Hand-over after a visit to a contractor who sprays hill orchards and terraces

They want a battery-powered spraying quadcopter that one van crew can use all day where tractors can't go. They run the machines themselves and pay for every repair. Together with similar firms we expect 2,000 a year.

What they ask for:
- 30 litres of liquid a flight, 30 kg.
- Ready to fly with battery but without liquid: 37.1 kg.
- No more than 9.6 kW from the battery in hover with a full tank, and at least 7 minutes of such hover.
- Full lift of at least 1.5 times the loaded weight, for gusts along the slopes.
- A spray rate up to 8 L/min in all. Droplet size must be adjustable in flight, independently of flow, from fine mist upward.
- It must follow the terraces and see trees, poles and wires ahead by itself.
- Packed by hand, without tools, it must stand in the van between the wheel arches: 1,450 mm long, 1,150 mm wide and 700 mm high.

It must take the packs they already own: 51.8 V, 29 Ah, 10.8 kg. The body is 256 mm wide, 132 mm deep and 228 mm tall. It has a guide rib on each side, a shoulder front and back that it can hang by, and blade contacts under the rear shoulder. Packs are changed by hand at the field edge.

It works at up to 40 °C, in dust and spray drift, and is hosed down every evening. The chemicals attack many plastics and rubbers.

Branches will hit it. Blades and the wearing parts of the nozzles must be replaceable beside the van with hand tools; larger repairs can wait for their own workshop, but should not mean buying half the machine.

They will pay about €11,000 each without packs. They told us plainly that they would accept a plainer machine before a dearer one.

# The design

**What a full tank asks of each rotor**

My parts add up to about 42 kg with battery, and to 42.5 with the stronger disc motors asked for below. So I size for 72.5 kg loaded, not for the 67.1 kg that the brief implies. The rotors lean 5° about their arms, so each lifts 72.5 × 9.81 / 4 / cos 5° = 178 N.

I choose two-bladed rotors of 1,150 mm with 14.4 inches of pitch. I estimate 7.5 N m at 166 N, hence 8.1 N m in loaded hover at about 2,370 rpm. That is 2.01 kW at the shaft. At 88% efficiency the four draw 9.1 kW.

Rotors of 1,041 mm would raise that by 1,150/1,041, to 10.1 kW, where 9.6 is allowed. Larger ones save power but need torque in proportion to their diameter: 1,300 mm would take about 9.2 N m. The frameless outrunner has a 111 × 30 mm stator, because one of 25 mm lasts only at 7.5 N m. It lasts at 9 N m and peaks at 13.3, where the speed controllers hold its current to 110 A. So 1,150 mm is near the largest that it can turn all day.

It drives directly, without a gearbox to wash and grease. Two sealed 6002 bearings carry the shaft, and an M6 screw holds it against lift. At peak torque I expect 290 N a rotor; the structure is sized for 300 N.

**Four 780 mm arms in a van**

Arms that fold up would stand 443 + 780 = 1,223 mm high, against 700 allowed. Folded down, they would meet the ground. So they swing 124° about upright pins and lie along the body.

At one height, two arms on a side would have to lie next to each other, at least 50 mm further out, on different hinges. I set the front pair 33 mm above the frame's middle and the rear pair 33 mm below. The 50 mm tubes then pass with 16 mm between them, and one fork turned over serves front and rear on each side. The front arms fold first, and each tube snaps into a nylon clamp on the other arm's fork. While the rear pair is still open, the empty machine's weight then lies about 210 mm behind the frame's middle. Skid shoes that ended at 240 mm would leave only 30 mm against tipping, so the rear ones reach back to 272 mm.

The front blades fold back along their arms. The rear blades can't, because the tank reaches 184 mm out there, so they stow about 27° outward. This sets the packed width of about 1.06 m.

**Keeping an open arm still**

Full thrust bends the arm's root with 300 N × 0.78 m = 234 N m. The two bushes on the hinge pin sit 43 mm apart, so each takes 5.4 kN, or 50 MPa on its 10 × 11 mm. The pin bends to roughly 530 MPa between bush and cheek. It is therefore 42CrMo4, and needs tempered bar.

The rotor's lean and its torque both try to fold the arm. In hover that is 178 × sin 5° × 0.78 + 8.1 = 20 N m. A folded steel lever draws the arm against a set screw with 500 N, 56 mm from the pin: 28 N m. At full thrust the demand is 33 N m, so the contact may open slightly. The preload must therefore rise to at least 33 / 0.056 = 590 N, and the lever and its catch be checked for that. The lever's notch runs round its own pivot, so the load can't throw it open, and a sprung plunger locks it.

Two 6 mm dowels, 46 mm apart, keep each fork from turning on the rail's face. The outer one carries 2.9 kN, which is 163 MPa on the 3 mm web.

**Where the price beats the scales**

Carbon tubes would save about 0.3 kg an arm. At €11,000, for a customer who will break arms, I take drawn 6061 tube, 50 × 2 mm. At its cross-bolt holes it sees 212 N m over 2,970 mm³, or 71 MPa. The holes' edges can see up to three times as much, so their fatigue life has to be worked out before release.

The same aim rules out laid-up blades. At 16,000 blades a year I mould them in PPS-GF40, over a hardened steel tang that takes the pull, about 6 kN, to an 8 mm shoulder bolt. A strap across both bolts puts them in double shear.

**A frame round the tank**

Two channel rails and three cross members are extrusions, sawn to length and machined. They bolt together, so a bent one can be replaced; a welded frame could not be mended that way. The hinge sleeves are forged with 3° of draft, then bored. Tank seats, radar bracket and electronics tray are laser-cut and folded.

The tank hangs through the frame on two folded seats, with keepers underneath. Its liquid lies about 65 mm ahead of the rotors' middle and the pack stands behind it, centred 166 mm back: 30 × 65 = 1,950 against 10.8 × 166 = 1,793 kg mm, which nearly cancels. Standing wholly on the rails, at 440 mm, 33 litres on the same plan of 368 × 316 mm would be at least 280 mm high, and 720 mm breaks the height limit.

The tank is rotomoulded HDPE with 3 mm walls. That tool is cheaper than a blow mould at 2,000 a year; the threaded necks are turned and welded on. Hood, nose and tail cover are moulded ASA, with draft and nearly even walls. Motor bases, bells and finned cases are die-cast aluminium, machined only at their fits and threads.

The pack slides down between flared guides onto its socket, and two sprung plungers catch its ribs.

**Mist that doesn't depend on flow**

In pressure nozzles, flow and droplet size change together. A spinning disc separates them. Two 76 mm discs hang under the rear rotors, whose wash carries the mist down, far from the cameras in the nose.

At 1.7 L/min and 15,000 rpm a disc needs 0.028 kg/s × 1,571 rad/s × (0.038 m)² = 0.064 N m, all that its motor can sustain. At 5 L/min it must slow to about 5,200 rpm, so the finest mist is for low flow only.

Two bought diaphragm pumps give 5 L/min each. Check valves stop the tank from draining through the nozzles. The seals in the tank's caps and on the discs' shafts are FKM.

**Sensors, leads and hoses**

Stereo cameras, radar, lidar and an ultrasonic ranger are bought units. They sit in the nose and on the tray. The flight controller rides on gel mounts.

Each speed controller sits on its arm in the rotor's wash. Its leads run through a 25 mm bush in the fork and into the tube, where loose turns give the length that folding draws out. The rear arms also carry the 8 mm hose and the disc motor's lead.

**Building and mending it**

The order is frame, power supply, loaded tray, finished arms, tank, hood, battery. Two shoulder bolts free a pair of blades, and one M3 screw frees a disc. A bent arm is workshop work: its tube is bonded into the sleeve, and its power leads end in the power case under the tail cover.

**Check against the brief**

The model that follows lacks the stronger disc motors, their better cooling, the stronger spray driver and supply, the more resistant materials, the softer gel mounts and the sump's guard or longer skids asked for below, and the higher lever preload asked for above; all of them hold up its release.

- 30 litres: the tank should hold about 33; to be tested by filling.
- 37.1 kg: missed, at about 42 kg. Aluminium arms, filled-plastic blades and the long motors cost this. The stronger disc motors asked for below add an estimated 0.4 kg. Carbon tubes would win back only 1.2 kg, at a higher price, so I ask the buyers whether 42.5 kg will do.
- 9.6 kW: to be tested. The rotors should draw 4 × 2.01 / 0.88 = 9.1 kW. Thin air at 40 °C adds about 4%, which makes 9.5, so draw and motor heat are to be tested there.
- 7 minutes: to be tested. At 9.1 kW, 29 Ah / 176 A gives 9.9 minutes, or 7.9 with a fifth in reserve.
- Lift: to be tested. With the motors at their peak of 13.3 N m, 4 × 290 × cos 5° / 711 N = 1.62.
- 8 L/min: to be tested; the pumps are rated at 10 together.
- Droplet size independent of flow: missed for the finest mist, which ends at 1.7 L/min a nozzle; the rest is to be tested. For 4 L/min each, the disc motors must sustain 0.067 × 1,571 × 0.038² = 0.152 N m; they will weigh more and need better cooling. At 239 W each they also need a stronger spray driver and more than its present 8.5 A supply.
- Terrain following and obstacle sensing: to be tested.
- Packed size: met, about 1,290 × 1,060 × 614 mm against 1,450 × 1,150 × 700, by hand.
- Their packs, changed by hand: not yet shown. The 256 mm body has 1 mm of play on each side, but I assumed the sizes of ribs, shoulders and contacts. They must be measured on one of their packs before guides and socket are ordered.
- 40 °C, hosing and chemicals: to be tested. EPDM swells in oily sprays and polycarbonate can craze in solvents, so the outer grommets, port seals, nozzle buffers, skid shoes, light lenses and lidar head need more resistant materials.
- Blades and discs by the van: met, with hex keys and threadlocker. The nozzle's shaft seal sits under the disc's motor, so the nozzle must be taken apart for it: to be tested.
- Larger repairs: to be tried in a workshop. Frame members and arms are separate, but a bent tube takes its sleeve with it.
- €11,000: not costed. Tube arms, moulded blades, shared forks and the rotomoulded tank serve it.

Weak spots that stay open: loaded hover takes about 8.1 N m, 90% of what the motors can sustain. If they overheat at 40 °C, they need a longer stator. The blades' flutter speed, estimated at 4,000 rpm against 3,110 at full thrust, needs proving, as does the plastic round their tangs. A thrown blade can kill, so the speed controllers cap the rotors at 3,200 rpm, and both proofs must come before release. With an empty tank the rotors turn at about 30 Hz, not far above the 20 Hz of the flight controller's gel mounts. These then pass on about 1 / (1.5² − 1) = 80% of the shaking, so softer ones must be chosen and tested with the rotors. The tank's sump hangs only about 90 mm above the ground, within reach of stones and stumps: it needs a guard, or longer skids, for which the height limit leaves 86 mm.

design.py (build123d, millimetres) builds the pieces and their assembly, and ends with product, the parts list, where each made piece names the folder of its shop programs. Its other words: bodies: what moves as one, the first standing still; joins: how the copies of a body hold; joints: a tree, each at 0 in the pose drawn; stops: copies that meet at the end of a range; followers: pushed along until they touch; cables: drawn only; order: each copy with the way it comes from, and how far; show: about six seconds of the product at work; limbs: a latch, tab or flap that bends as part of its piece; carries: the load of its use; yearly: how many are made in a year; spec: the ratings, loads, sizes and flows of such a product; drives: what moves each axis; tools: tool points with their payload; balances: it walks, flies, swims or balances; tolerances: datums, sizes and fits that matter, by piece. Part 1 of 5:

FILE: design.py
"""Spraying quadcopter, 30 litres: four folding arms, two mist nozzles, stereo nose. The nose points to -y."""
import functools
import math
from bisect import bisect
from collections import defaultdict, namedtuple
from itertools import groupby

from build123d import *

# Layout
MID_Z = 410  # the frame's middle above the ground
ARM_RISE = 33  # the front arms lie this far above the frame's middle, the rear arms as far below it
ROOT_X, ROOT_Y = 208, 260  # where an arm's axis leaves its fork
ARM_YAW = 32
ARM_LENGTH = 780  # root to motor axis
ROTOR_TILT = 5  # about the arm, toward the middle of the aircraft
ROTOR_D = 1150
ARMS = {1: (1, -1), 2: (-1, -1), 3: (-1, 1), 4: (1, 1)}  # number: (side, end)

# Frame
RAIL_X, RAIL_W, RAIL_H, RAIL_T, RAIL_L = 192, 20, 60, 3, 568  # outer face, flange, height, wall, length
WEB_X = RAIL_X - RAIL_T
BEAM_Y, BEAM_W, BEAM_H, BEAM_T = 268, 32, 53.6, 2  # cross members
PORT_Y, PORT_Z, PORT_BLOCK = 10, 19, 11  # screw ports in a cross member's corners
MID_BEAM_Y, MID_BEAM_W, MID_BEAM_WEB = 90, 12, 3  # between tank and battery
SPINE_W, SPINE_WEB, SPINE_SCREW_Y = 10, 2, (-378, -430, -482)  # the beam that carries the tray and the nose
LOOM_X, LOOM_D, LOOM_REAR_X, LOOM_REAR_D = 180, 16, 164, 20  # the harness runs inside the rails
FLOOR_Z = MID_Z - RAIL_H / 2
DECK_Z = MID_Z + RAIL_H / 2

# Skids
SKID_D, SKID_T, SKID_BEND, SKID_LEAD = 25, 2, 65, 0.8
SKID_X, SKID_FOOT_Y = 289, (-369, 400)
LEG_X, LEG_Y, LEG_KNEE_Z, LEG_TOP_Z = 157.5, (-195, 147), 341, 439
LEG_BOLT_Z, LEG_PAD = 17, 20  # two bolts through rail, socket and leg
SHOE_D, SHOE_BORE, SHOE_L, SHOE_Y = 32, 24.2, 92, (-256, 180)  # the rear shoes keep it standing while only the front arms are folded

# Arm hinge: u along the arm, v toward the pin
FORK_GAP, FORK_T, FORK_WEB_X, FORK_FLANGE_T = 56, 6, 205, 7
FORK_Y, FORK_REACH = (210, 321), 55
FORK_STOCK, FORK_DOWEL_Y, FORK_DOWEL_Z, DOWEL_D = 0.5, (222, 268), 9, 6  # milled off each cheek; dowels take the arm's moment into the rail
DOWEL_PLAY, DOWEL_SLOT = 0.02, 1  # in the rail: the outer dowel's hole, and the inner one's slot, which is so much longer than wide
FORK_WINDOW = (254, 11.5, 28)  # y, height over the arm's axis and diameter of the cable way
STOP_SCREW, STOP_GAP = (-28, -7.5), 0.6  # the open arm's stop: a set screw that stands out of the fork's web
PIN_V, PIN_D, BUSH_D, BUSH_L, BUSH_FLANGE = 33, 10, 12, 12, 18
FOLD = 124
SLEEVE_D, SLEEVE_U, SLEEVE_H, SLEEVE_BORE, SLEEVE_MOUTH = 57, (6, 90), 55.6, 50.2, 44
KNUCKLE_R, FORGE_DRAFT = 12, 3
POCKET_U, POCKET_V, POCKET_W, POCKET_H = (20, 34), 30, 10, 36  # lightening pockets in the knuckle's face
RIB_U, RIB_V, RIB_H = (52, 119), (-27, -43), 24
CROSS_BOLT_U = 74
LEVER_PIVOT, LEVER_PIN_D, CATCH_AT, CATCH_D, CATCH_L, SAFETY_AT = (37, -38), 8, (63, -36), 6, 30, (110, -36)
LEVER_T, LEVER_R, LEVER_GAP, LEVER_BACK, LEVER_DEPTH, LEVER_ROOT, LEVER_L = 2, 3, 24.8, 12, 21, 14.5, 108
CLAMP_Y, CLAMP_X, CLAMP_BORE, CLAMP_T, CLAMP_W, CLAMP_MOUTH = 233, 242.5, 51, 4.5, 22, 62  # storage clamps
CLAMP_SCREW_Y, CLAMP_SCREW_Z, CLAMP_FOOT_T, CLAMP_FOOT_Z = 15, 13, 3.5, (4, 23)
# Mini index plunger M8 x 0.75, the safety of each arm lock and the catch of the battery: pin, stroke, thread length, pitch
PLUNGER_PIN, PLUNGER_STROKE, PLUNGER_THREAD, PLUNGER_PITCH = 5, 5, 3.5, 0.75

# Arm tip: x along the arm from the motor's axis, z along that axis from the tube's
TUBE_D, TUBE_T, TUBE_START, TUBE_PAST = 50, 2, 14, 50
MOUNT_U, MOUNT_D, MOUNT_TOP, MOUNT_W, MOUNT_T = (-46, 36), 57, 34, 82, 5
EAR_W, EAR_Z, EAR_SCREW_Z, EAR_SCREW_U, SLIT = 19, -38, -33, (-34, 2, 26), 2
MOUNT_SLOT_U, MOUNT_SLOT_W, MOUNT_KEY_U = (-27, 20), 3, (-10, 5)
HOSE_U, HOSE_WAY = -16.2, 16
MOTOR_D, MOTOR_H, MOTOR_SCREWS, MOTOR_SPIGOT = 121, 50, (18, 35), 30  # screw pattern
STATOR_D, STATOR_H, STATOR_BORE, STATOR_Z = 111, 30, 84, 9  # a stack long enough to hover with a full tank
BEARING_BORE, BEARING_RING, BEARING_D, BEARING_W, BEARING_Z, SPACER_H = 15, 20.4, 32, 9, 3, 7  # 6002-2RS C3
SHAFT_D, BEARING_SEAT = BEARING_BORE + 0.01, BEARING_D - 0.02  # k5 and N7
SHAFT_END = BEARING_Z + 0.5  # short of the lower bearing's face, so that the screw clamps the inner rings and their spacer
TOWER_H, CIRCLIP_GROOVE = 32, (33.7, 1.3)  # DIN 472, 32 mm
YOKE_Z, YOKE_BORE, VENTS, VENT_H = (9, 42), 117, 18, 3
MAGNET_BORE = STATOR_D + 1  # an air gap of 0.5
HUB_SCREWS, HUB_D, HUB_T, HUB_H, SHAFT_HEAD = (9, 16), 48, 5, 16, (20, 3)
PIVOT_R, PIVOT_D, ROOT_D, ROOT_T, WASHER_T, STRAP_T = 36, 8, 32, 11, 1, 5
TANG_D, TANG_L, TANG_W, TANG_FLARE, TANG_T = 25, 38, 27, 24, 2  # the steel eye inside a blade's root
TANG_KEYS, TANG_KEY_D = [(12, y) for y in (-5, 5)], 4.5  # in the root, where the plastic over them is thick
PIVOT_L, PIVOT_SEAT = 25, 5.5  # the blade bolt's shoulder, and how deep it sits in the hub
STRAP_PLAY, PIVOT_POSITION = 0.02, 0.03  # the strap's holes over the hub's seats, and the zone that both lie in
SPRING_H = (PIVOT_L - PIVOT_SEAT - ROOT_T - 2 * WASHER_T - STRAP_T) / 2  # each of two disc springs, 1.05 when free: 370 N on the washers
# Blade sections: distance from the pivot, leading and trailing edge across, their heights, thickness. The pitch is 14.4 inches
BLADE_TIP = ROTOR_D / 2 - PIVOT_R
BLADE_ROWS = [(8, 12.5, -12.5, 0, 0, 10.4), (20, 15, -15, 0, 0, 7.4), (32, 17.5, -19.5, 0, 0, 5.2), (44, 20.5, -28, 0, 0, 4.9), (60, 25, -39, 3, -6, 4.9),
              (95, 29, -45, 9.5, -16, 4.9), (180, 33, -51, 8.3, -13.8, 4.9), (335, 28.7, -38.7, 3.9, -6.6, 4.9), (468, 23.2, -26.5, 1.7, -3.9, 4.2), (521, 19.9, -21, 1.1, -3.1, 2.9), (BLADE_TIP, 15.5, -17.5, 4, 1, 2)]
# The aerofoil's thickness along its chord. It is full toward the nose: stiff in torsion, with its mass well forward
BLADE_FOIL = [(0, 0), (0.03, 0.55), (0.1, 0.9), (0.2, 1), (0.35, 1), (0.55, 0.85), (0.75, 0.38), (0.9, 0.1), (1, 0)]
BLADE_NECK, NECK_EDGE, BLADE_ANGLE = (28, 75), 3.5, 92  # between these stations the blunt neck becomes the aerofoil
BLADE_EDGE, BLADE_CAMBER, BLADE_CONE = 1, 0.03, 0.03
ESC_U, ESC_Z, ESC_PORT_U, ESC_PORT_D = -130, 29, -172, 20
PORT_LEADS = [(-3, 4, 5.5), (-3, -4, 5.5), (4, -4, 4), (4, 4, 3)]  # place in the port and diameter: plus, minus, bus, light
SADDLE_T, SADDLE_ROOT, SADDLE_LEG_W, SADDLE_FOOT, ESC_CLAMP_T, ESC_CLAMP_EAR = 2.5, 1.2, 12, 1, 2.5, (-4.5, 0.5)
GASKET_SHEET, GASKET_T, CASE_STOP_D = 1.5, 1, 7.5  # closed-cell foam as cut and as squeezed; pads under a case's lugs stop it there
LIGHT_U, LIGHT_D, LENS_D, LENS_H, LENS_RIBS, LENS_SCREW_Z, LIGHT_SCREW_U, LIGHT_BOARD_D = (37, 59), 55, 46, 14, 8, 30, 43, 49
# Finned cases: length, width, ceiling, fin tips, lug spacing along and across, fins, lead slots (x, y, way in), board thickness
BOARD_T = 1.6
Case = namedtuple("Case", "length width ceiling top lug_x lug_y fins leads board", defaults=[BOARD_T])
ESC_CASE = Case(132, 54, 19, 29, 23, 32, range(-48, 9, 8), [(66, v, (-1, 0, 0)) for v in (-11, 0, 11)])
AVIONICS_CASE = Case(120, 70, 19, 29, 36, 40, range(-42, 9, 8), [(u, 35 * e, (0, -e, 0)) for e in (1, -1) for u in (-21, -7, 7, 21)])
POWER_LUGS, POWER_PLUGS = (-21, -7, 7, 21), (13, 28, 39)  # slots in each end for the arms' leads, and in the top for trunk and bus leads
POWER_CASE = Case(140, 80, 21, 31, 54, 45, range(-50, 9, 8),
                  [*((70 * s, v, (-s, 0, 0)) for s in (1, -1) for v in POWER_LUGS), *((s * u, -40, (0, 1, 0)) for s in (1, -1) for u in POWER_PLUGS)], 3.2)
CASE_T, CASE_LUG_H, CASE_LEAD_Z, CASE_SLOT_W, PAD_T, CASE_FLOOR_T = 2, 6.5, 9, 8, 2, 2
PHASE_U, PHASE_PITCH, LUG_X = -9.5, 14, 47  # screw terminals on the speed controller's board and on the power board

# Mist nozzle, from the tube's axis
NOZZLE_D, NOZZLE_T, NOZZLE_Z = 45, 2, (-46, -201)
BRACKET_Z, BRACKET_D, BRACKET_CHEEK_T, LIMITER_D, NOZZLE_BOLT_Z, BUFFER_D = (-40, -64), 57, 4, 6, -54, 51
HEAD_D, HEAD_FLOOR, HEAD_SPIGOT, HEAD_SKIRT, HEAD_SCREW_Z = 80, 4, 13, 12, 7
DISC_D, DISC_DROP, DISC_RIBS, DISC_SHAFT, DISC_FLAT = 76, 18, 24, 6, 2.5
SPINNER_D, SPINNER_L, SPINNER_SCREWS, SEAL = 24, 60, 19, (12, 3)
COOLER_Z = (HEAD_SPIGOT + 1, SPINNER_L)

# Hood: y, height of the crest, fall of the roof, half width, shoulder radius
HOOD_ROWS = [(-675, 478, 0.42, 112, 30), (-620, 506, 0.42, 128, 32), (-565, 527, 0.40, 148, 36), (-500, 545, 0.35, 166, 42),
             (-420, 561, 0.31, 174, 46), (-330, 573, 0.28, 176, 48), (-225, 581, 0.26, 176, 48)]
HOOD_T, HOOD_X, HOOD_Z, HOOD_DRAFT = 2.4, 169, 375, 2
BROW_Y, BROW_SWEEP = -663, 30
HOOD_RIM = [(-700, 453), (-584, 443), (-534, HOOD_Z), (-380, HOOD_Z), (-350, 430), (-325, 443), (-272, 443), (-267, 468), (-236, 468), (-242, 579)]
POST_AT, POST_TOP, POST_D = (164, -263), 544, (42, 35)
HOOD_SCREWS = [(-430, 394), (-336, 456)]
NOSE_Y, NOSE_FACE_Y, NOSE_TIP_Y, NOSE_T, NOSE_R, NOSE_CHIN_Z = -574, -631, -664, 2.2, 27, 369
EYE_X, EYE_Z, EYE_D, NOSE_BOSS_X, NOSE_SPACER = 100, 414, 18, 66, 30
EYE_RECESS_R, EYE_RECESS_T, CHEEK_X = 23, 1.2, 74
CAMERA_BAR, CAMERA_BAR_Y, CAMERA_SCREWS, DAMPERS, DAMPER_L = (232, 30, 4), -590, 20, [(-44, 6), (-18, -6), (18, -6), (44, 6)], 15
# Tail cover: y, half width, top, bottom
TAIL_ROWS = [(254, 178, 482, 350), (294, 176, 479, 352), (338, 130, 460, 368)]
TAIL_T, TAIL_BLEND, TAIL_BOSS_X = 2.4, 1.5, 102

# Tank
TANK_T, TANK_BLEND, TANK_SEAM_Y, TANK_X = 3, 4, -65, 184
FILLER_AT, FILLER_LEAN, FILLER_D, CAP_D, CAP_H, CAP_T = (138, TANK_SEAM_Y, 588), 22, 116, 124, 29, 2.5  # the neck's top
VENT_AT, VENT_D, VENT_CAP_D, VENT_CAP_H = (-100, TANK_SEAM_Y, 586), 50, 58, 20
OUTLET_AT, OUTLET_D, OUTLET_CAP_D, OUTLET_CAP_H = (0, -168, 113), 36, 43, 18
SEAL_SHEET, SEAL_T = 2, 1.6  # as cut and as squeezed
STUB_R, NECK_LIP, NECK_SPIGOT = 5.5, 17, 2.5  # the tank is opened NECK_LIP under a neck's diameter
GAUGE_AT, GAUGE_D, GAUGE_H, GAUGE_PITCH, GAUGE_RING = (0, -22, 126), 24, 16, 1.5, (32, 9)  # screwed up against the keel's floor, through which it looks
WAIST = [(152, 0), (150, 97), (106, 146)]  # half width, and distance from the seam
PANEL_X, PANEL_W = (70, 98), 20  # sunk into the front, with a rib between them
KEEPER_PITCH, KEEPER_X, KEEPER_T, KEEPER_PAD, LEDGE_L = 60, 182, 3, (10, 48, 3), 60  # the foam pad is 4.5 thick when free
SEAT_T, SEAT_PITCH, SEAT_PLAY, SEAT_DROP = 3, 226, 1, 10
HOSE_CLIP_Y = (-150, 55)  # under the rails

# Battery bay
BATTERY_X, BATTERY_Y, BATTERY_Z = 128, (100, 232), (272, 500)
GUIDE_Z, GUIDE_H, GUIDE_SCREW_X, GUIDE_Y = 405, 136, 114, 207
SLOT_W, SLOT_DEPTH, SLOT_WALL, SLOT_FLARE, LATCH_Z = 15, 9.5, PLUNGER_THREAD, 2.5, 459  # a guide's slot, and the plunger that snaps over the battery's rib
GUIDE_X = BATTERY_X + 1 + SLOT_DEPTH + SLOT_WALL
SOCKET_SCREW_X, FEED_X, POWER_SCREW_X = 45, 22, 84
FEEDS = (-FEED_X, 0, FEED_X)  # minus, data, plus

# Electronics tray under the hood and what it carries
TRAY_T, TRAY_R, TRAY_FRONT_X, TRAY_BOLT_X = 2, 2, 56, (-128, -45, 45, 128)
PUMP_AT, PUMP_SCREWS, PUMP_DROP = (75, -322), (28, 18), 40
FLOWMETER_AT, RADAR_AT, RADAR_FOOT_Y, LIDAR_AT, PILOT_AT, RANGER_AT = (0, -308), (0, -342, 266), -14, (0, -530), (0, -556), (105, -478)
WHIP_AT, CASE_AT, VISION_AT, MODULE_AT, COMPASS_Y = (152, -306), (72, -408), (-72, -490), (28, -318), -527
GEL_H = 10  # the flight controller's mounts
STAY_L, STAY_T, STAY_H, STAY_HOLES = 30, 6, 20, (18, 20)  # angles that hang the tray's walls on the cross member
BACKUP_SWITCH_Y = -4
TRAY_Z = MID_Z - BEAM_H / 2 - TRAY_T

PITCH = {2.5: 0.45, 3: 0.5, 4: 0.7, 5: 0.8, 6: 1.0, 8: 1.25}
CLEAR = {2.5: 2.9, 3: 3.4, 4: 4.5, 5: 5.5, 6: 6.6}
UP, DOWN = (0, 0, 1), (0, 0, -1)
SIDES = (1, -1)
Bore = namedtuple("Bore", "at along d depth tap ream blind lead", defaults=(False, False, False, 0))  # tap: True, or a fine pitch; lead: its chamfer
Flange = namedtuple("Flange", "start end angle face")
Neck = namedtuple("Neck", "at d pitch length root")


def sin(a):
    return math.sin(math.radians(a))


def cos(a):
    return math.cos(math.radians(a))


def tan(a):
    return math.tan(math.radians(a))


def facing(point, axis):
    return Plane(origin=point, z_dir=axis).location


def outline(points, radius=0):
    """A polygon; a third number on a point rounds that corner."""
    clockwise = sum(a[0] * b[1] - a[1] * b[0] for a, b in zip(points, [*points[1:], points[0]])) < 0
    with BuildSketch() as sketch:
        Polygon(*[p[:2] for p in (points[::-1] if clockwise else points)], align=None)
        for p in points:
            if r := (p[2] if len(p) > 2 else radius):
                fillet(sketch.vertices().sort_by_distance((p[0], p[1], 0))[0], r)
    return sketch.sketch


def mirrored(half):
    """The corners of an outline that is symmetric about its second axis."""
    return half + [(-p[0], *p[1:]) for p in reversed(half) if p[0]]


def turn(profile, mode=Mode.ADD, at=Location()):
    """Revolves (radius, height) corners about z."""
    with BuildPart() as body:
        revolve(Plane.XZ * outline(profile), Axis.Z)
    add(at * body.part, mode=mode)


def post(point, way, d, length, draft=0, mode=Mode.ADD):
    """A round boss or hole from a point; it narrows by its draft."""
    plane = Plane(origin=point, z_dir=way)
    add(Solid.make_cone(d / 2, d / 2 - length * tan(draft), length, plane) if draft else Solid.make_cylinder(d / 2, length, plane), mode=mode)


def block(x, y, z, mode=Mode.ADD):
    add(Solid.make_box(*(abs(b - a) for a, b in (x, y, z)), Plane((min(x), min(y), min(z)))), mode=mode)


def drafted(points, z, height, draft=1, radius=0, mode=Mode.ADD, at=Location()):
    """An outline raised (or sunk, if height is negative) from z, with draft."""
    with BuildPart() as prism:
        extrude(outline(points, radius), abs(height), taper=draft)
        if height < 0:
            mirror(about=Plane.XY, mode=Mode.REPLACE)
    add(at * Pos(0, 0, z) * prism.part, mode=mode)


def rectangle(x, y):
    return [(x[0], y[0]), (x[1], y[0]), (x[1], y[1]), (x[0], y[1])]


def creases(part, least=30):
    """The edges at which a part's faces meet at an angle."""
    normals = defaultdict(list)
    for face in part.faces():
        for edge in face.edges():
            normals[edge].append(face.normal_at(edge @ 0.5))
    return ShapeList(edge for edge, ways in normals.items() if ways[0].get_angle(ways[-1]) > least)


def pitch_of(hole):
    return PITCH[hole.d] if hole.tap is True else hole.tap


def drill_depth(hole):
    """A blind tapped hole is drilled three pitches deeper than its thread."""
    return hole.depth + 3 * pitch_of(hole) * hole.blind


def drill(holes):
    cuts = []
    for hole in holes:
        r, core, depth = hole.d / 2, (hole.d - pitch_of(hole)) / 2, drill_depth(hole)
        mouth = [(r + hole.lead, 0), (r, hole.lead)] if hole.lead else [(r, 0)]
        end = [(core, hole.depth), (core, depth), (0, depth + core / tan(59))] if hole.blind else [(0, hole.depth)]
        with BuildPart() as cut:
            turn([(0, 0), *mouth, (r, hole.depth), *end], at=facing(hole.at, hole.along))
        cuts.append(cut.part)
    if cuts:
        add(cuts, mode=Mode.SUBTRACT)


def between(rows, x):
    """The row at x, on curves through the given rows that never overshoot them."""
    rates = [[(v - u) / (b[0] - a[0]) for u, v in zip(a, b)] for a, b in zip(rows, rows[1:])]
    slopes = [rates[0], *([2 * p * q / (p + q) if p * q > 0 else 0 for p, q in zip(a, b)] for a, b in zip(rates, rates[1:])), rates[-1]]
    k = min(max(bisect([r[0] for r in rows], x) - 1, 0), len(rows) - 2)
    h = rows[k + 1][0] - rows[k][0]
    t = (x - rows[k][0]) / h
    return [(1 + 2 * t) * (1 - t) ** 2 * a + t * (1 - t) ** 2 * h * p + t * t * (3 - 2 * t) * b + t * t * (t - 1) * h * q
            for a, b, p, q in zip(rows[k], rows[k + 1], slopes[k], slopes[k + 1])]


def fold(blank, flanges, thickness, radius):
    """Sheet metal: a floor, and flanges that bend up from its edges. A flange lies to the right of its edge."""
    extrude(blank, thickness, dir=UP)
    for flange in flanges:
        start, edge = Vector(flange.start), Vector(flange.end) - Vector(flange.start)
        out = edge.normalized().cross(Vector(UP))
        hinge = Axis(start + Vector(0, 0, thickness + radius), -edge)
        root = Face(Wire.make_polygon([start, start + edge, start + edge + Vector(0, 0, thickness), start + Vector(0, 0, thickness)]))
        revolve(root, hinge, flange.angle)
        leg = Plane(origin=start, x_dir=edge, z_dir=DOWN) * flange.face
        extrude(leg.rotate(hinge, flange.angle), thickness, dir=Vector(UP) * cos(flange.angle) - out * sin(flange.angle))


def pierced(sketch, holes):
    """The sketch less round holes (x, y, diameter)."""
    with BuildSketch() as plate:
        add(sketch)
        for x, y, d in holes:
            with Locations((x, y)):
                Circle(d / 2, mode=Mode.SUBTRACT)
    return plate.sketch


# ---------------------------------------------------------------- Hood, nose and tail

def hood_section(y, inset):
    """Across the hood: a ridged roof, round shoulders and sides that lean in."""
    _, crest, fall, half, radius = between(HOOD_ROWS, y)
    _, crest_on, fall_on, half_on, _ = between(HOOD_ROWS, y + 1)
    crest -= inset * math.hypot(1, fall, crest_on - crest - 70 * (fall_on - fall))
    half -= inset * math.hypot(1, half_on - half)
    lean, foot = tan(4), 340
    x = (half - lean * (crest - HOOD_Z)) / (1 - lean * fall)
    corners = [(half + lean * (HOOD_Z - foot), foot), (x, crest - fall * x, radius - inset), (0, crest)]
    return Plane.XZ.offset(-y) * outline(mirrored(corners))


@functools.cache
def hood_form(inset=0.0):
    first, last = HOOD_ROWS[0][0], HOOD_ROWS[-1][0]
    with BuildPart() as form:
        loft([hood_section(first + (last - first) * k / 15, inset) for k in range(16)])
        for s in SIDES:
            flank = Plane(origin=(s * (HOOD_X - inset), 0, HOOD_Z), z_dir=(s * cos(HOOD_DRAFT), 0, sin(HOOD_DRAFT)))
            split(bisect_by=flank, keep=Keep.BOTTOM)
            brow = Plane(origin=(0, BROW_Y, 0), x_dir=(-s * sin(BROW_SWEEP), cos(BROW_SWEEP), 0), z_dir=(cos(BROW_SWEEP), s * sin(BROW_SWEEP), 0))
            waste = [(inset - 13, 300), (inset + 3, 479 - inset / 2, 30 - inset), (inset + 78, 554 - inset / 2), (inset + 78, 620), (-150, 620), (-150, 300)]
            extrude(brow * outline(waste), 260, both=True, mode=Mode.SUBTRACT)
        foot, top = (d / 2 - inset for d in POST_D)
        for s in SIDES:
            turn([(0, 430), (foot, 430), (top, POST_TOP - inset, 3.4 - inset), (0, POST_TOP - inset)], at=Pos(s * POST_AT[0], POST_AT[1]))
    return form.part


def hood_extent():
    """What lies above the hood's rim and ahead of its rear edge."""
    with BuildPart() as extent:
        extrude(Plane.YZ * outline([*HOOD_RIM, (HOOD_RIM[0][0], HOOD_RIM[-1][1])]), 300, both=True)
    return extent.part


def hood_screw(side, y, z):
    """Where a hood screw bears, and the way out."""
    return Vector(side * (HOOD_X - (z - HOOD_Z) * tan(HOOD_DRAFT)), y, z), Vector(side * cos(HOOD_DRAFT), 0, sin(HOOD_DRAFT))


HOOD_HOLES = [Bore(tuple(p + n), tuple(-n), CLEAR[4], HOOD_T + 3) for s in SIDES for p, n in (hood_screw(s, *at) for at in HOOD_SCREWS)]


def make_hood(holes=HOOD_HOLES):
    with BuildPart() as room:  # rounded under ridge and brow
        add(hood_form(HOOD_T))
        fillet(creases(room.part).filter_by_position(Axis.Y, BROW_Y - HOOD_T, POST_AT[1] - POST_D[0]).filter_by_position(Axis.Z, HOOD_Z, POST_TOP + POST_D[0]), HOOD_T / 2)
    with BuildPart() as hood:
        add(hood_form())
        roots = creases(hood.part).filter_by_position(Axis.Y, POST_AT[1] - POST_D[0] / 2, POST_AT[1] + POST_D[0] / 2)
        fillet(roots.filter_by_position(Axis.Z, DECK_Z, POST_TOP), HOOD_T / 2)
        add(room.part, mode=Mode.SUBTRACT)
        add(hood_extent(), mode=Mode.INTERSECT)
        post((-POST_AT[0], POST_AT[1], POST_TOP + 1), DOWN, 12.5, 5, mode=Mode.SUBTRACT)  # antenna stud
        drill(holes)
    return hood.part


def nose_body(inset, prow):
    """Two lobes and a chin, behind the prow's half outline."""
    with BuildSketch() as face:
        SlotCenterToCenter(2 * EYE_X + 2, 2 * (NOSE_R - inset))
        chin = [(22 - inset / 4, NOSE_CHIN_Z - EYE_Z + inset), (84, 8 - NOSE_R - 4 + inset * 1.1), (84, 0)]
        add(outline(mirrored(chin)))
    with BuildPart() as body:
        extrude(Plane.XZ.offset(-NOSE_Y) * Pos(0, EYE_Z) * face.sketch, NOSE_Y - NOSE_TIP_Y + 2, taper=1.5)
        extrude(Pos(0, 0, EYE_Z) * outline(mirrored([*prow, (140, prow[-1][1]), (140, NOSE_Y + 5)])), 60, both=True, mode=Mode.INTERSECT)
    return body.part


def eye_dishes(inset):
    for s in SIDES:
        turn([(0, 1), (21 + inset, 1), (21 + inset, 0), (12, -4), (0, -4)], Mode.SUBTRACT, facing((s * EYE_X, NOSE_FACE_Y + inset, EYE_Z), (0, -1, 0)))


def nose_form(inset=0.0):
    with BuildPart() as form:
        add(nose_body(inset, [(0, NOSE_TIP_Y + inset * 1.1), (CHEEK_X, NOSE_FACE_Y + inset)]))
        for s in SIDES:  # each lens has a dished seat in a recess with a rim
            reach, start = EYE_RECESS_R + inset * 1.5, CHEEK_X + 1.5 - inset / 2
            recess = [(s * x, t * reach, corner) for x, t, corner in ((start, 1, 3), (start, -1, 3), (EYE_X + reach, -1, reach - 1), (EYE_X + reach, 1, reach - 1))]
            extrude(Plane.XZ.offset(-NOSE_FACE_Y - inset) * Pos(0, EYE_Z) * outline(recess), EYE_RECESS_T, dir=(0, 1, 0), mode=Mode.SUBTRACT)
            if not inset:
                fillet(form.edges(Select.LAST).group_by(Axis.Y)[-1], EYE_RECESS_T / 2)
        eye_dishes(inset)
    return form.part


NOSE_BOSSES = [(s * NOSE_BOSS_X, CAMERA_BAR_Y - NOSE_SPACER, EYE_Z) for s in SIDES]  # for its screws


def nose_room():
    """One wall behind the prow and the recesses' floors, with round corners"""
    with BuildPart() as room:
        add(nose_body(NOSE_T, [(0, NOSE_TIP_Y + NOSE_T * 1.1), (CHEEK_X, NOSE_FACE_Y + NOSE_T + EYE_RECESS_T)]))
        for boss in NOSE_BOSSES:
            post(boss, (0, -1, 0), 8, 20, -1, Mode.SUBTRACT)
        fillet(creases(room.part).filter_by_position(Axis.Y, NOSE_TIP_Y, NOSE_BOSSES[0][1] - 1), NOSE_T / 2)
        eye_dishes(NOSE_T)
    return room.part


def make_nose():
    with BuildPart() as nose:
        add(nose_form())
        add(nose_room(), mode=Mode.SUBTRACT)
        for s, boss in zip(SIDES, NOSE_BOSSES):
            post((s * EYE_X, NOSE_FACE_Y, EYE_Z), (0, 1, 0), EYE_D + 0.6, 10, mode=Mode.SUBTRACT)
            post(boss, (0, -1, 0), 3.5, 11.8, 0.5, Mode.SUBTRACT)
            post(boss, (0, -1, 0), 4.4, 2.5, 1, Mode.SUBTRACT)
    return nose.part


def tail_rows(inset):
    """The rows of the cover's skin, or of a face so far inside it."""
    shares = [(0, 1, 1, -1), (0.3, 1.05, 1.05, -1.05), (1, 0.4, 0.63, -0.74)]
    return [[size - share * inset for size, share in zip(*pair)] for pair in zip(TAIL_ROWS, shares)]


def tail_section(y, half, top, bottom):
    corners = [(half - 24, bottom, 10), (half, bottom + 22, 10), (half, top - 36, 10), (half - 22, top - 14, 10), (0, top)]
    return Plane.XZ.offset(-y) * outline(mirrored(corners))


def tail_form(inset=0.0):
    with BuildPart() as form:
        loft([tail_section(*row) for row in tail_rows(inset)], ruled=True)
    return form.part


def tail_room():
    """Rounded at the knee and round the end wall"""
    front, knee, end = tail_rows(TAIL_T)
    toward = lambda a, b, share: [p + (q - p) * share for p, q in zip(a, b)]
    before, after = (toward(knee, row, TAIL_BLEND / abs(row[0] - knee[0])) for row in (front, end))
    middle = toward(knee, toward(before, after, 0.5), 0.5)
    with BuildPart() as room:
        for rows in ((front, before), (before, middle, after), (after, end)):
            loft([tail_section(*row) for row in rows])
        fillet(room.faces().sort_by(Axis.Y)[-1].edges(), TAIL_T / 2)
    return room.part


def tail_notches():
    """Open toward the front: for the frame and the rear arms' leads, and for the battery's plug."""
    front, back = TAIL_ROWS[0][0] - 1, BEAM_Y + BEAM_W / 2 + 2
    with BuildPart() as notches:
        extrude(Plane.YZ * outline([(front, 360), (back, 362), (back, DECK_Z + 2), (front, DECK_Z + 4)]), 200, both=True)
        extrude(Pos(0, 0, DECK_Z) * outline(mirrored([(104, front), (98, 266)])), 60, dir=UP)
    return notches.part


TAIL_SCREWS = [(s * TAIL_BOSS_X, BEAM_Y + BEAM_W / 2, MID_Z + t * PORT_Z) for s in SIDES for t in SIDES]


def make_tail_cover():
    depth = TAIL_ROWS[-1][0] - TAIL_SCREWS[0][1]
    with BuildPart() as tail:
        add(tail_form())
        add(tail_room(), mode=Mode.SUBTRACT)
        add(tail_notches(), mode=Mode.SUBTRACT)
        for screw in TAIL_SCREWS:  # a hollow boss, round at its root and at the floor of its well
            r, wall = 6.5 + (depth - TAIL_T) * tan(1), depth - TAIL_T
            turn([(0, 0), (6.5, 0), (r, wall, TAIL_T / 2), (r + TAIL_T, wall), (r + TAIL_T, depth - 1), (0, depth - 1)], at=facing(screw, (0, 1, 0)))
            turn([(0, 0), (CLEAR[4] / 2, 0), (CLEAR[4] / 2, 3), (4.5, 3, 0.8), (4.5 + depth * tan(1), depth + 3), (0, depth + 3)], Mode.SUBTRACT, facing(screw, (0, 1, 0)))
    return tail.part


# ---------------------------------------------------------------- Tank

def pebble(plan, front, side, radius, grow=TANK_BLEND):
    """The body that has these three views, with all its edges rounded."""
    views = []
    for points in (plan, front, side):
        with BuildSketch() as view:
            add(outline(points))
            offset(amount=-radius, kind=Kind.INTERSECTION)
        views.append(view.sketch)
    with BuildPart() as body:
        extrude(views[0], 700, dir=UP)
        extrude(Plane.XZ * views[1], 300, both=True, mode=Mode.INTERSECT)
        extrude(Plane.YZ * views[2], 300, both=True, mode=Mode.INTERSECT)
        offset(amount=radius + grow, kind=Kind.ARC)
    return body.part


FILLER = Pos(FILLER_AT) * Rot(0, FILLER_LEAN, 0)
VENT = Pos(VENT_AT)
OUTLET = Pos(OUTLET_AT) * Rot(90, 0, 0)
NECKS = FILLER_NECK, VENT_NECK, OUTLET_NECK = Neck(FILLER, FILLER_D, 3, 15, 58), Neck(VENT, VENT_D, 2, 11, 45), Neck(OUTLET, OUTLET_D, 2, 11, 45)


@functools.cache
def tank_bulk():
    """The tank's parts, each larger by the blend between them."""
    seam, belt, seat = TANK_SEAM_Y, FLOOR_Z - KEEPER_T - KEEPER_PAD[2], DECK_Z + SEAT_T
    lobe = pebble([(30, -170), (116, -170), (142, -134), (144, seam), (142, 26), (104, 77), (30, 77), (28, seam)],
                  [(20, 420), (20, 158), (84, 126), (124, 144), (150, 180), (150, 420)], [(-180, 420), (-180, 131), (seam, 128), (20, 137), (90, 170), (90, 420)], 14)
    keel = pebble(mirrored([(70, -152), (72, seam), (70, 80)]), mirrored([(16, 120), (80, 158), (80, 410)]),
                  [(-160, 410), (-160, GAUGE_AT[2] + 2), (seam, GAUGE_AT[2]), (0, GAUGE_AT[2]), (90, 160), (90, 410)], 10)
    waist = pebble(mirrored([(96, -222), (WAIST[1][0], seam - WAIST[1][1]), *((x, seam + y) for x, y in WAIST)]), mirrored([(130, 300), (160, 340), (160, 470)]),
                   [(-250, 470), (-250, 362), (-150, 316), (seam, 312), (90, 318), (90, 470)], 12)
    head = pebble(mirrored([(104, -233), (TANK_X - 2, -162), (TANK_X, seam), (TANK_X - 2, 30), (130, 83)]),
                  mirrored([(190, seat), (190, 512), (146, 550), (0, 585)]), [(-240, seat), (90, seat), (90, 520), (22, 588), (seam, 604), (-240, 572)], 7)
    front, back = seam - LEDGE_L / 2, seam + LEDGE_L / 2
    ledge = pebble([(125, front), (167.5, front), (168, seam), (167.5, back), (125, back)], [(120, 325), (175, 348), (175, belt), (120, belt)], rectangle((-120, 10), (300, 400)), 6)
    sump = pebble(mirrored([(22, OUTLET_AT[1] + 24), (23, seam), (22, -50)]), mirrored([(10, 89), (25, 103), (25, 170)]), [(-160, 170), (-160, 88), (seam, 94), (-40, 130), (-40, 170)], 8)
    with BuildPart() as form:
        for part in (head, waist, keel, sump, lobe, lobe.mirror(Plane.YZ), ledge, ledge.mirror(Plane.YZ)):
            add(part)
        for neck in NECKS:  # stubs under the necks
            r, top, end = neck.d / 2 + TANK_BLEND, TANK_BLEND - neck.length, -neck.root - TANK_BLEND
            turn([(0, top), (r, top, STUB_R + TANK_BLEND), (r, end, 12 + TANK_BLEND), (0, end)], at=neck.at)
        for x in (s * x for s in SIDES for x in PANEL_X):
            panel = pebble(rectangle((x - PANEL_W / 2, x + PANEL_W / 2), (-200, -165)), rectangle((-200, 200), (186, 296)), rectangle((-300, 0), (0, 500)), 8, -TANK_BLEND)
            add(panel, mode=Mode.SUBTRACT)
    return form.part


TANK_HOLES = [Bore(tuple((neck.at * Pos(0, 0, 1 - neck.length)).position), tuple(-neck.at.z_axis.direction), neck.d - NECK_LIP, TANK_T + 3) for neck in NECKS]


def tank_form(inset=0):
    with BuildPart() as form:
        add(tank_bulk())
        offset(amount=-TANK_BLEND - inset, kind=Kind.ARC)
    return form.part


def make_tank():
    with BuildPart() as tank:
        add(tank_form())
        add(tank_form(TANK_T), mode=Mode.SUBTRACT)
        drill(TANK_HOLES)
    return tank.part


def neck_sizes(neck):
    """Diameters of bore and spigot."""
    return neck.d - NECK_LIP - 4, neck.d - NECK_LIP - 0.3


def make_neck(neck):
    (bore, spigot), r, foot = (d / 2 for d in neck_sizes(neck)), neck.d / 2, -neck.length - NECK_SPIGOT
    with BuildPart() as ring:
        turn([(bore, 0), (r - 1.5, 0), (r, -1.5), (r, -neck.length), (spigot, -neck.length), (spigot, foot), (bore, foot)])
    return ring.part


def make_gauge_ring():
    """Spin-welded under the keel; the level gauge screws into it."""
    d, height = GAUGE_RING
    with BuildPart() as ring:
        turn(rectangle((GAUGE_D / 2, d / 2), (-height, 0)))
    return ring.part


# ---------------------------------------------------------------- Blades

def blade_line(x, side, hand):
    """From the leading to the trailing edge: the back (1), the face (-1) or the mean line (0) of the section at x."""
    _, lead, trail, lead_z, trail_z, thick = between(BLADE_ROWS, x)
    ramp = lambda start, end: (1 - cos(180 * min(max((x - start) / (end - start), 0), 1))) / 2
    foil, camber = ramp(*BLADE_NECK), BLADE_CAMBER * (lead - trail) * ramp(TANG_L, BLADE_NECK[1])
    edge, points = NECK_EDGE + (BLADE_EDGE - NECK_EDGE) * foil, []
    for f, share in BLADE_FOIL:
        swell = foil * share + (1 - foil) * 2 * math.sqrt(f * (1 - f))
        z = BLADE_CONE * max(x - TANG_L, 0) + lead_z + (trail_z - lead_z) * f + 4 * camber * f * (1 - f) + side * (edge + (thick - edge) * swell) / 2
        points.append(Vector(x, hand * (lead + (trail - lead) * f), z))
    return points


NECK_STATIONS = range(BLADE_ROWS[0][0], BLADE_ROWS[3][0] + 1, 3)
SPAN_STATIONS = [NECK_STATIONS[-1] + (BLADE_TIP - NECK_STATIONS[-1]) * (k / 36 - 0.1 * sin(10 * k)) for k in range(37)]


def blade_curve(points):
    return Edge.make_spline(points, parameters=[0, 0.08, 0.17, 0.27, 0.41, 0.59, 0.77, 0.91, 1])


def blade_section(x, hand):
    back, face = blade_line(x, 1, hand), blade_line(x, -1, hand)
    return Face(Wire([blade_curve(back), Edge.make_line(back[-1], face[-1]), blade_curve(face), Edge.make_line(face[0], back[0])]))


def tang_blank():
    """Takes the blade's pull, 6 kN at full thrust, to the bolt. The plastic wraps its eye and fills its key holes."""
    with BuildSketch() as tang:
        Circle(TANG_D / 2)
        half = [(0, TANG_W / 3), (TANG_FLARE, TANG_W / 2), (TANG_L, TANG_W / 2, 5)]
        add(outline(half + [(x, -y, *r) for x, y, *r in reversed(half)]))
        fillet(tang.vertices().filter_by_position(Axis.X, 1, TANG_D / 2), 6)
    return pierced(tang.sketch, [(0, 0, PIVOT_D + 0.1), *((*at, TANG_KEY_D) for at in TANG_KEYS)])


def make_blade_tang():
    with BuildPart() as tang:
        extrude(tang_blank(), TANG_T / 2, both=True)
    return tang.part


def make_blade(hand):
    """hand 1 turns anticlockwise, seen from above. It flutters above 4000 rpm, and full thrust takes 3110."""
    with BuildPart() as blade:
        loft([blade_section(x, hand) for x in NECK_STATIONS])
        r, h = ROOT_D / 2, ROOT_T / 2
        turn([(0, h), (r - 0.2, h), (r, 0), (r - 0.2, -h), (0, -h)])
        loft([blade_section(x, hand) for x in SPAN_STATIONS])
        add(make_blade_tang(), mode=Mode.SUBTRACT)
        for t in SIDES:  # the mould's pins hold the tang here
            post((0, 0, t * h), (0, 0, -t), PIVOT_D + 2, h, 1, Mode.SUBTRACT)
    return blade.part


# ---------------------------------------------------------------- Skids

def skid_corners(side):
    (front, rear), (toe, heel), z = LEG_Y, SKID_FOOT_Y, SHOE_D / 2
    return [Vector(side * x, y, h) for x, y, h in ((LEG_X, front, LEG_TOP_Z), (LEG_X, front, LEG_KNEE_Z), (SKID_X, toe, z),
                                                   (SKID_X, heel, z), (LEG_X, rear, LEG_KNEE_Z), (LEG_X, rear, LEG_TOP_Z))]


def skid_holes(side):
    return [Bore((side * (LEG_X + SKID_D / 2), y, MID_Z + t * LEG_BOLT_Z), (-side, 0, 0), CLEAR[5], SKID_D) for y in LEG_Y for t in SIDES]


def make_skid(side):
    corners = skid_corners(side)
    with BuildPart() as skid:
        with BuildLine() as path:
            FilletPolyline(*corners, radius=SKID_BEND)
        with BuildSketch(Plane(origin=corners[0], z_dir=DOWN)):
            Circle(SKID_D / 2)
            Circle(SKID_D / 2 - SKID_T, mode=Mode.SUBTRACT)
        sweep(path=path.wire())
        for top in (corners[0], corners[-1]):  # lead the legs into their sockets
            turn([(SKID_D / 2 - SKID_LEAD, 0), (SKID_D / 2 + 1, 0), (SKID_D / 2 + 1, -SKID_LEAD - 1)], Mode.SUBTRACT, Pos(top))
        drill(skid_holes(side))
    return skid.part


def make_skid_shoe():
    with BuildPart() as shoe:
        post((0, 0, 0), UP, SHOE_D, SHOE_L)
        post((0, 0, 0), UP, SHOE_BORE, SHOE_L, mode=Mode.SUBTRACT)
    return shoe.part


def leg_socket_section():
    with BuildSketch() as section:
        Circle(SKID_D / 2 + 4)
        add(outline(rectangle((0, WEB_X - LEG_X), (-11, 11)), 1))
        add(outline(rectangle((-LEG_PAD, 0), (-7, 7)), 1))
        Circle(SKID_D / 2 + 0.15, mode=Mode.SUBTRACT)
    return section.sketch


LEG_SOCKET_HOLES = [Bore((LOOM_X - LEG_X, -11, 0), (0, 1, 0), LOOM_D, 22)]
LEG_SOCKET_HOLES += [Bore((WEB_X - LEG_X, 0, t * LEG_BOLT_Z), (-1, 0, 0), CLEAR[5], WEB_X - LEG_X - 8) for t in SIDES]
LEG_SOCKET_HOLES += [Bore((-LEG_PAD, 0, t * LEG_BOLT_Z), (1, 0, 0), 5, 8, tap=True) for t in SIDES]


def make_leg_socket():
    with BuildPart() as socket:
        extrude(leg_socket_section(), BEAM_H / 2, both=True)
        drill(LEG_SOCKET_HOLES)
    return socket.part


# ---------------------------------------------------------------- Frame

def rail_section(side):
    """Height first, then width: the section of the rail, whose outer face lies at 0."""
    h, w, t = RAIL_H / 2, -side * RAIL_W, -side * RAIL_T
    return outline(mirrored([(h, 0), (h, w), (h - RAIL_T, w), (h - RAIL_T, t)]))


KEEPER_SCREW_Y, SEAT_SCREW_Y = ([TANK_SEAM_Y + s * pitch / 2 for s in SIDES] for pitch in (KEEPER_PITCH, SEAT_PITCH))
RAIL_NUTS = [*((y, -1) for y in (*KEEPER_SCREW_Y, *HOSE_CLIP_Y)), *((y, 1) for y in SEAT_SCREW_Y)]  # y, and the lower (-1) or the upper flange


def rail_holes(side):
    places = [(e * BEAM_Y + s * PORT_Y, PORT_Z, 6) for e in SIDES for s in SIDES] + [(MID_BEAM_Y, PORT_Z, 6)] + [(y, LEG_BOLT_Z, 5) for y in LEG_Y]
    holes = [Bore((0, y, t * z), (-side, 0, 0), CLEAR[m], RAIL_T) for y, z, m in places for t in SIDES]
    return holes + [Bore((side * (KEEPER_X - RAIL_X), y, t * RAIL_H / 2), (0, 0, -t), 5.4, RAIL_T) for y, t in RAIL_NUTS]


RAIL_SLOTS, RAIL_DOWELS = ([(e * y, -e * FORK_DOWEL_Z) for e in SIDES] for y in FORK_DOWEL_Y)


def make_rail(side):
    """A hole and a slot take each fork's two dowels, so that any fork fits any rail."""
    width = DOWEL_D + DOWEL_PLAY
    with BuildPart() as rail:
        extrude(Plane.ZX * rail_section(side), RAIL_L / 2, both=True)
        drill(rail_holes(side))
        with BuildSketch(Plane.YZ):
            with Locations(RAIL_DOWELS):
                Circle(width / 2)
            with Locations(RAIL_SLOTS):
                SlotCenterToCenter(DOWEL_SLOT, width)
        extrude(amount=-side * RAIL_T, mode=Mode.SUBTRACT)
    return rail.part


def beam_section():
    y, z = BEAM_W / 2, BEAM_H / 2
    quarter = [(y - PORT_BLOCK, z - BEAM_T), (y - PORT_BLOCK, z - PORT_BLOCK - 2), (y - BEAM_T, z - PORT_BLOCK - 2)]
    with BuildSketch() as section:
        RectangleRounded(BEAM_W, BEAM_H, 1)
        add(outline(mirrored(quarter + [(a, -b) for a, b in reversed(quarter)]), 1), mode=Mode.SUBTRACT)
    return section.sketch


def port_holes(across):
    return [Bore((s * WEB_X, y, t * PORT_Z), (-s, 0, 0), 6, 17, tap=True, blind=True) for s in SIDES for y in across for t in SIDES]


def stay_frame(side):
    """The corner between the tray's wall and the front cross member."""
    seat, out = hood_screw(side, -BEAM_Y - BEAM_W / 2, MID_Z + PORT_Z)
    return Pos(seat - out * (HOOD_T + TRAY_T)) * Rot(0, 90 - side * (90 + HOOD_DRAFT), 0)


def stay_section():
    return outline([(0, 0), (-STAY_L, 0), (-STAY_L, -STAY_T), (-STAY_T, -STAY_T, 2), (-STAY_T, -STAY_L), (0, -STAY_L)], 0.8)

STAY_BORES = [Bore((-STAY_HOLES[0], 0, 0), (0, -1, 0), CLEAR[5], STAY_T), Bore((0, -STAY_HOLES[1], 0), (-1, 0, 0), CLEAR[5], STAY_T)]


def make_tray_stay():
    with BuildPart() as stay:
        extrude(stay_section(), STAY_H / 2, both=True)
        drill(STAY_BORES)
    return stay.part


TRAY_BOLTS = [(x, s * PORT_Y) for x in TRAY_BOLT_X for s in SIDES]
FRONT_BEAM_HOLES = port_holes((-PORT_Y, PORT_Y)) + [Bore((x, y, -BEAM_H / 2), UP, 5, PORT_BLOCK + 2, tap=True) for x, y in TRAY_BOLTS]
FRONT_BEAM_HOLES += [Bore(tuple((Pos(0, BEAM_Y, -MID_Z) * stay_frame(s) * Pos(STAY_BORES[0].at)).position), (0, 1, 0), 5, PORT_BLOCK + 1, tap=True) for s in SIDES]
FRONT_BEAM_HOLES += [Bore((0, BEAM_W / 2, t * PORT_Z), (0, -1, 0), CLEAR[5], BEAM_W) for t in SIDES]
REAR_BEAM_HOLES = port_holes((-PORT_Y, PORT_Y)) + [Bore((x, -BEAM_W / 2, 0), (0, 1, 0), LOOM_D, BEAM_W) for x in FEEDS]
REAR_BEAM_HOLES += [Bore((s * LOOM_REAR_X, -BEAM_W / 2, 0), (0, 1, 0), LOOM_REAR_D, BEAM_W) for s in SIDES]
REAR_BEAM_HOLES += [Bore((s * x, e * BEAM_W / 2, t * PORT_Z), (0, -e, 0), m, PORT_BLOCK + 1, tap=True)
                    for x, e, m in ((TAIL_BOSS_X, 1, 4), (POWER_SCREW_X, 1, 4), (GUIDE_SCREW_X, -1, 5), (SOCKET_SCREW_X, -1, 4)) for s in SIDES for t in SIDES]


def make_beam(holes):
    with BuildPart() as beam:
        extrude(Plane.YZ * beam_section(), WEB_X, both=True)
        drill(holes)
    return beam.part


def i_section(width, web):
    y, z = width / 2, BEAM_H / 2
    quarter = [(y, z), (y, z - 13), (web / 2, z - 17)]
    return outline(mirrored(quarter + [(a, -b) for a, b in reversed(quarter)]), 1)


MID_BEAM_HOLES = port_holes((0,)) + [Bore((s * LOOM_X, -MID_BEAM_WEB / 2, 0), (0, 1, 0), LOOM_D, MID_BEAM_WEB) for s in SIDES]


def make_mid_beam():
    with BuildPart() as beam:
        extrude(Plane.YZ * i_section(MID_BEAM_W, MID_BEAM_WEB), WEB_X, both=True)
        drill(MID_BEAM_HOLES)
    return beam.part


TRAY_FRONT = CAMERA_BAR_Y + CAMERA_BAR[2] + DAMPER_L
SPINE_Y, SPINE_NOTCH, COMPASS_SCREW_Y = (TRAY_FRONT + TRAY_T, -BEAM_Y - BEAM_W / 2), TRAY_R + 0.5, 19
SPINE_HOLES = [Bore((0, y, t * PORT_Z), (0, e, 0), m, 15, tap=True, blind=True) for y, e, m in zip(SPINE_Y, SIDES, (4, 5)) for t in SIDES]
SPINE_HOLES += [Bore((0, y, -BEAM_H / 2), UP, 4, 8, tap=True, blind=True) for y in SPINE_SCREW_Y]
SPINE_HOLES += [Bore((0, COMPASS_Y + s * COMPASS_SCREW_Y, BEAM_H / 2), DOWN, 4, 8, tap=True, blind=True) for s in SIDES]


def make_spine():
    """Stands out from the front cross member; the tray hangs under it, and the nose on its end."""
    front, back = SPINE_Y
    with BuildPart() as spine:
        extrude(Plane.XZ.offset(-back) * i_section(SPINE_W, SPINE_WEB), back - front)
        block((-SPINE_W, SPINE_W), (front, front + SPINE_NOTCH), (-BEAM_H / 2, SPINE_NOTCH - BEAM_H / 2), Mode.SUBTRACT)  # clears the tray's bend
        drill(SPINE_HOLES)
    return spine.part


def keeper_blank():
    return pierced(outline(rectangle((-25, 8), (-38, 38)), 4), [(0, s * KEEPER_PITCH / 2, CLEAR[4]) for s in SIDES])


def make_keeper_pad():
    with BuildPart() as pad:
        block((-25, KEEPER_PAD[0] - 25), (-KEEPER_PAD[1] / 2, KEEPER_PAD[1] / 2), (-KEEPER_PAD[2], 0))
    return pad.part


def seat_blank():
    """Lies on a rail, under the tank's head. Its flanges stand round the waist, along its flank and across its corners,
    and the tank's ledge passes down through the notch between them. Drawn upside down, as it is bent."""
    flank, knee, end = (Vector(p) for p in WAIST)
    gap, notch, outer, tip = SEAT_PLAY + 2 * SEAT_T, LEDGE_L / 2 + 4, KEEPER_X + 8, SEAT_PITCH / 2 + 8

    def beside(a, b, *distances):
        way = (b - a).normalized()
        return [tuple(a + way * along + way.cross(Vector(UP)) * gap)[:2] for along in distances]

    side, corner = beside(flank, knee, notch + 6, WAIST[1][1] - 8), beside(knee, end, 8, 30)
    half = [(WEB_X - RAIL_W + RAIL_T - 1, notch, 2), (side[0][0], notch), *side, *corner, (corner[1][0] + 3, corner[1][1] + 3), (corner[1][0] + 12, tip), (outer, tip, 4)]
    floor = pierced(outline(half + [(x, -y, *r) for x, y, *r in reversed(half)]), [(KEEPER_X, s * SEAT_PITCH / 2, CLEAR[4]) for s in SIDES])
    flanges = []
    for a, b in (side, corner):
        leg = outline([(0, 0), (math.dist(a, b), 0), (math.dist(a, b), SEAT_DROP, 3), (0, SEAT_DROP, 3)])
        flanges += [Flange((*b, 0), (*a, 0), 90, leg), Flange((a[0], -a[1], 0), (b[0], -b[1], 0), 90, leg)]
    return floor, flanges, SEAT_T, SEAT_T


def make_plate(blank, thickness):
    """Any flat piece: keeper, floor, gasket, seal or bare circuit board."""
    with BuildPart() as plate:
        extrude(blank, thickness, dir=UP)
    return plate.part


def guide_section(side):
    """About the slot's middle, on the guide's outer face."""
    foot, face, floor = GUIDE_SCREW_X - 8 - GUIDE_X, BEAM_Y - BEAM_W / 2 - GUIDE_Y, -SLOT_WALL
    lip, slot, wall = floor - SLOT_DEPTH, SLOT_W / 2, SLOT_W / 2 + SLOT_WALL
    corners = [(foot, face), (foot, face - 4), (lip, face - 4), (lip, slot), (floor, slot), (floor, -slot), (lip, -slot), (lip, -wall), (0, -wall), (0, wall), (lip + 4, wall), (lip + 4, face)]
    return outline([(side * x, y) for x, y in corners], 0.8)


def guide_holes(side):
    foot = BEAM_Y - BEAM_W / 2 - GUIDE_Y
    holes = [Bore((side * (GUIDE_SCREW_X - GUIDE_X), foot, MID_Z - GUIDE_Z + t * PORT_Z), (0, -1, 0), CLEAR[5], 4) for t in SIDES]
    return holes + [Bore((0, 0, LATCH_Z - GUIDE_Z), (-side, 0, 0), 8, SLOT_WALL, tap=PLUNGER_PITCH)]


def make_battery_guide(side):
    half = SLOT_W / 2 + SLOT_FLARE
    with BuildPart() as guide:
        extrude(guide_section(side), GUIDE_H / 2, both=True)
        mouth = rectangle(sorted((side * (SLOT_FLARE - SLOT_WALL), -side * 3 * SLOT_DEPTH)), (-half, half))
        drafted(mouth, GUIDE_H / 2, -SLOT_FLARE / tan(30), 30, SLOT_FLARE + 0.8, Mode.SUBTRACT)
        drill(guide_holes(side))
    return guide.part


def make_folded(floor, flanges, thickness, radius):
    """Any bent piece: tray, bracket or seat."""
    with BuildPart() as piece:
        fold(floor, flanges, thickness, radius)
    return piece.part


# ---------------------------------------------------------------- Arm hinge and lock

def on_fork(u, v):
    """A point of the hinge on the right front fork, whose axes are the aircraft's."""
    return u * cos(ARM_YAW) + v * sin(ARM_YAW), v * cos(ARM_YAW) - u * sin(ARM_YAW)


FORK_ENDS = (ROOT_Y - FORK_Y[1], ROOT_Y - FORK_Y[0])
FORK_SEAT, FORK_WEB = RAIL_X - ROOT_X, FORK_WEB_X - ROOT_X
FORK_FLANGE = FORK_SEAT + FORK_FLANGE_T
FORK_BOLTS = [(ROOT_Y - BEAM_Y + s * PORT_Y, t * PORT_Z - ARM_RISE) for s in SIDES for t in SIDES]
FORK_DOWELS = [(ROOT_Y - y, FORK_DOWEL_Z - ARM_RISE) for y in FORK_DOWEL_Y]
CHEEK_REACH, CHEEK_ROOT = 63, FORK_WEB + 3
FORK_PLAN = [(0, FORK_ENDS[1] + 4), (*on_fork(6, PIN_V + 16), 14), (*on_fork(FORK_REACH, 28), 6), on_fork(FORK_REACH, -46)]


def fork_section(side):
    """Height first, then width: a flange on the rail, a lip over it, a hollow gusset and two cheeks."""
    inner, outer, reach = FORK_GAP / 2 - FORK_STOCK, FORK_GAP / 2 + FORK_T, CHEEK_REACH
    deck, foot = RAIL_H / 2 - ARM_RISE, -RAIL_H / 2 - ARM_RISE
    corners = [(FORK_SEAT, foot), (FORK_FLANGE, foot, 1), (FORK_FLANGE, -outer, 3), (reach, -outer), (reach, -inner), (FORK_WEB, -inner, 1.5), (FORK_WEB, inner, 1.5),
               (reach, inner), (reach, outer), (FORK_WEB - 2, outer, 2), (FORK_SEAT - 5, deck + 3, 2), (FORK_SEAT - 5, deck), (FORK_SEAT, deck)]
    void = [(FORK_SEAT - 0.5, deck + 4), (FORK_WEB - 5, deck + 4), (FORK_WEB - 5, deck + 23)]
    with BuildSketch() as section:
        add(outline([(p[1], side * p[0], *p[2:]) for p in corners]))
        add(outline([(z, side * x) for x, z in void], 1.5), mode=Mode.SUBTRACT)
    return section.sketch


def fork_holes(side):
    inward, top = (-side, 0, 0), FORK_GAP / 2 + FORK_T
    holes = [Bore((side * FORK_WEB, ROOT_Y - FORK_WINDOW[0], FORK_WINDOW[1]), inward, FORK_WINDOW[2], 18)]
    holes += [Bore((side * FORK_WEB, *STOP_SCREW), inward, 8, FORK_WEB - FORK_SEAT, tap=True)]
    holes += [Bore((side * FORK_FLANGE, y, z), inward, CLEAR[6], FORK_FLANGE_T) for y, z in FORK_BOLTS]
    holes += [Bore((side * FORK_FLANGE, ROOT_Y - CLAMP_Y + s * CLAMP_SCREW_Y, CLAMP_SCREW_Z - 2 * ARM_RISE), inward, 4, FORK_FLANGE_T, tap=True) for s in SIDES]
    holes += [Bore((side * FORK_SEAT, y, z), (side, 0, 0), DOWEL_D - 0.02, FORK_WEB - FORK_SEAT + 2, ream=True, lead=0.5) for y, z in FORK_DOWELS]
    return holes + [Bore((side * x, y, top), DOWN, d, 2 * top, ream=True, lead=0.6) for (x, y), d in ((on_fork(0, PIN_V), PIN_D), (on_fork(*LEVER_PIVOT), LEVER_PIN_D))]


def fork_waste(side):
    """What is milled off the extruded cheeks."""
    return outline([(side * p[0], *p[1:]) for p in [*FORK_PLAN, (100, FORK_PLAN[-1][1]), (100, FORK_PLAN[0][1])]])


def make_fork(side):
    with BuildPart() as fork:
        extrude(Plane.ZX.offset(FORK_ENDS[0]) * fork_section(side), FORK_ENDS[1] - FORK_ENDS[0], dir=(0, 1, 0))
        extrude(fork_waste(side), FORK_GAP, both=True, mode=Mode.SUBTRACT)
        block((side * CHEEK_ROOT, side * CHEEK_REACH), FORK_ENDS, (-FORK_GAP / 2, FORK_GAP / 2), Mode.SUBTRACT)
        for y, z in FORK_BOLTS:
            if z > -FORK_GAP / 2:
                post((side * FORK_FLANGE, y, z), (side, 0, 0), 11, FORK_WEB - FORK_FLANGE, mode=Mode.SUBTRACT)
        drill(fork_holes(side))
    return fork.part
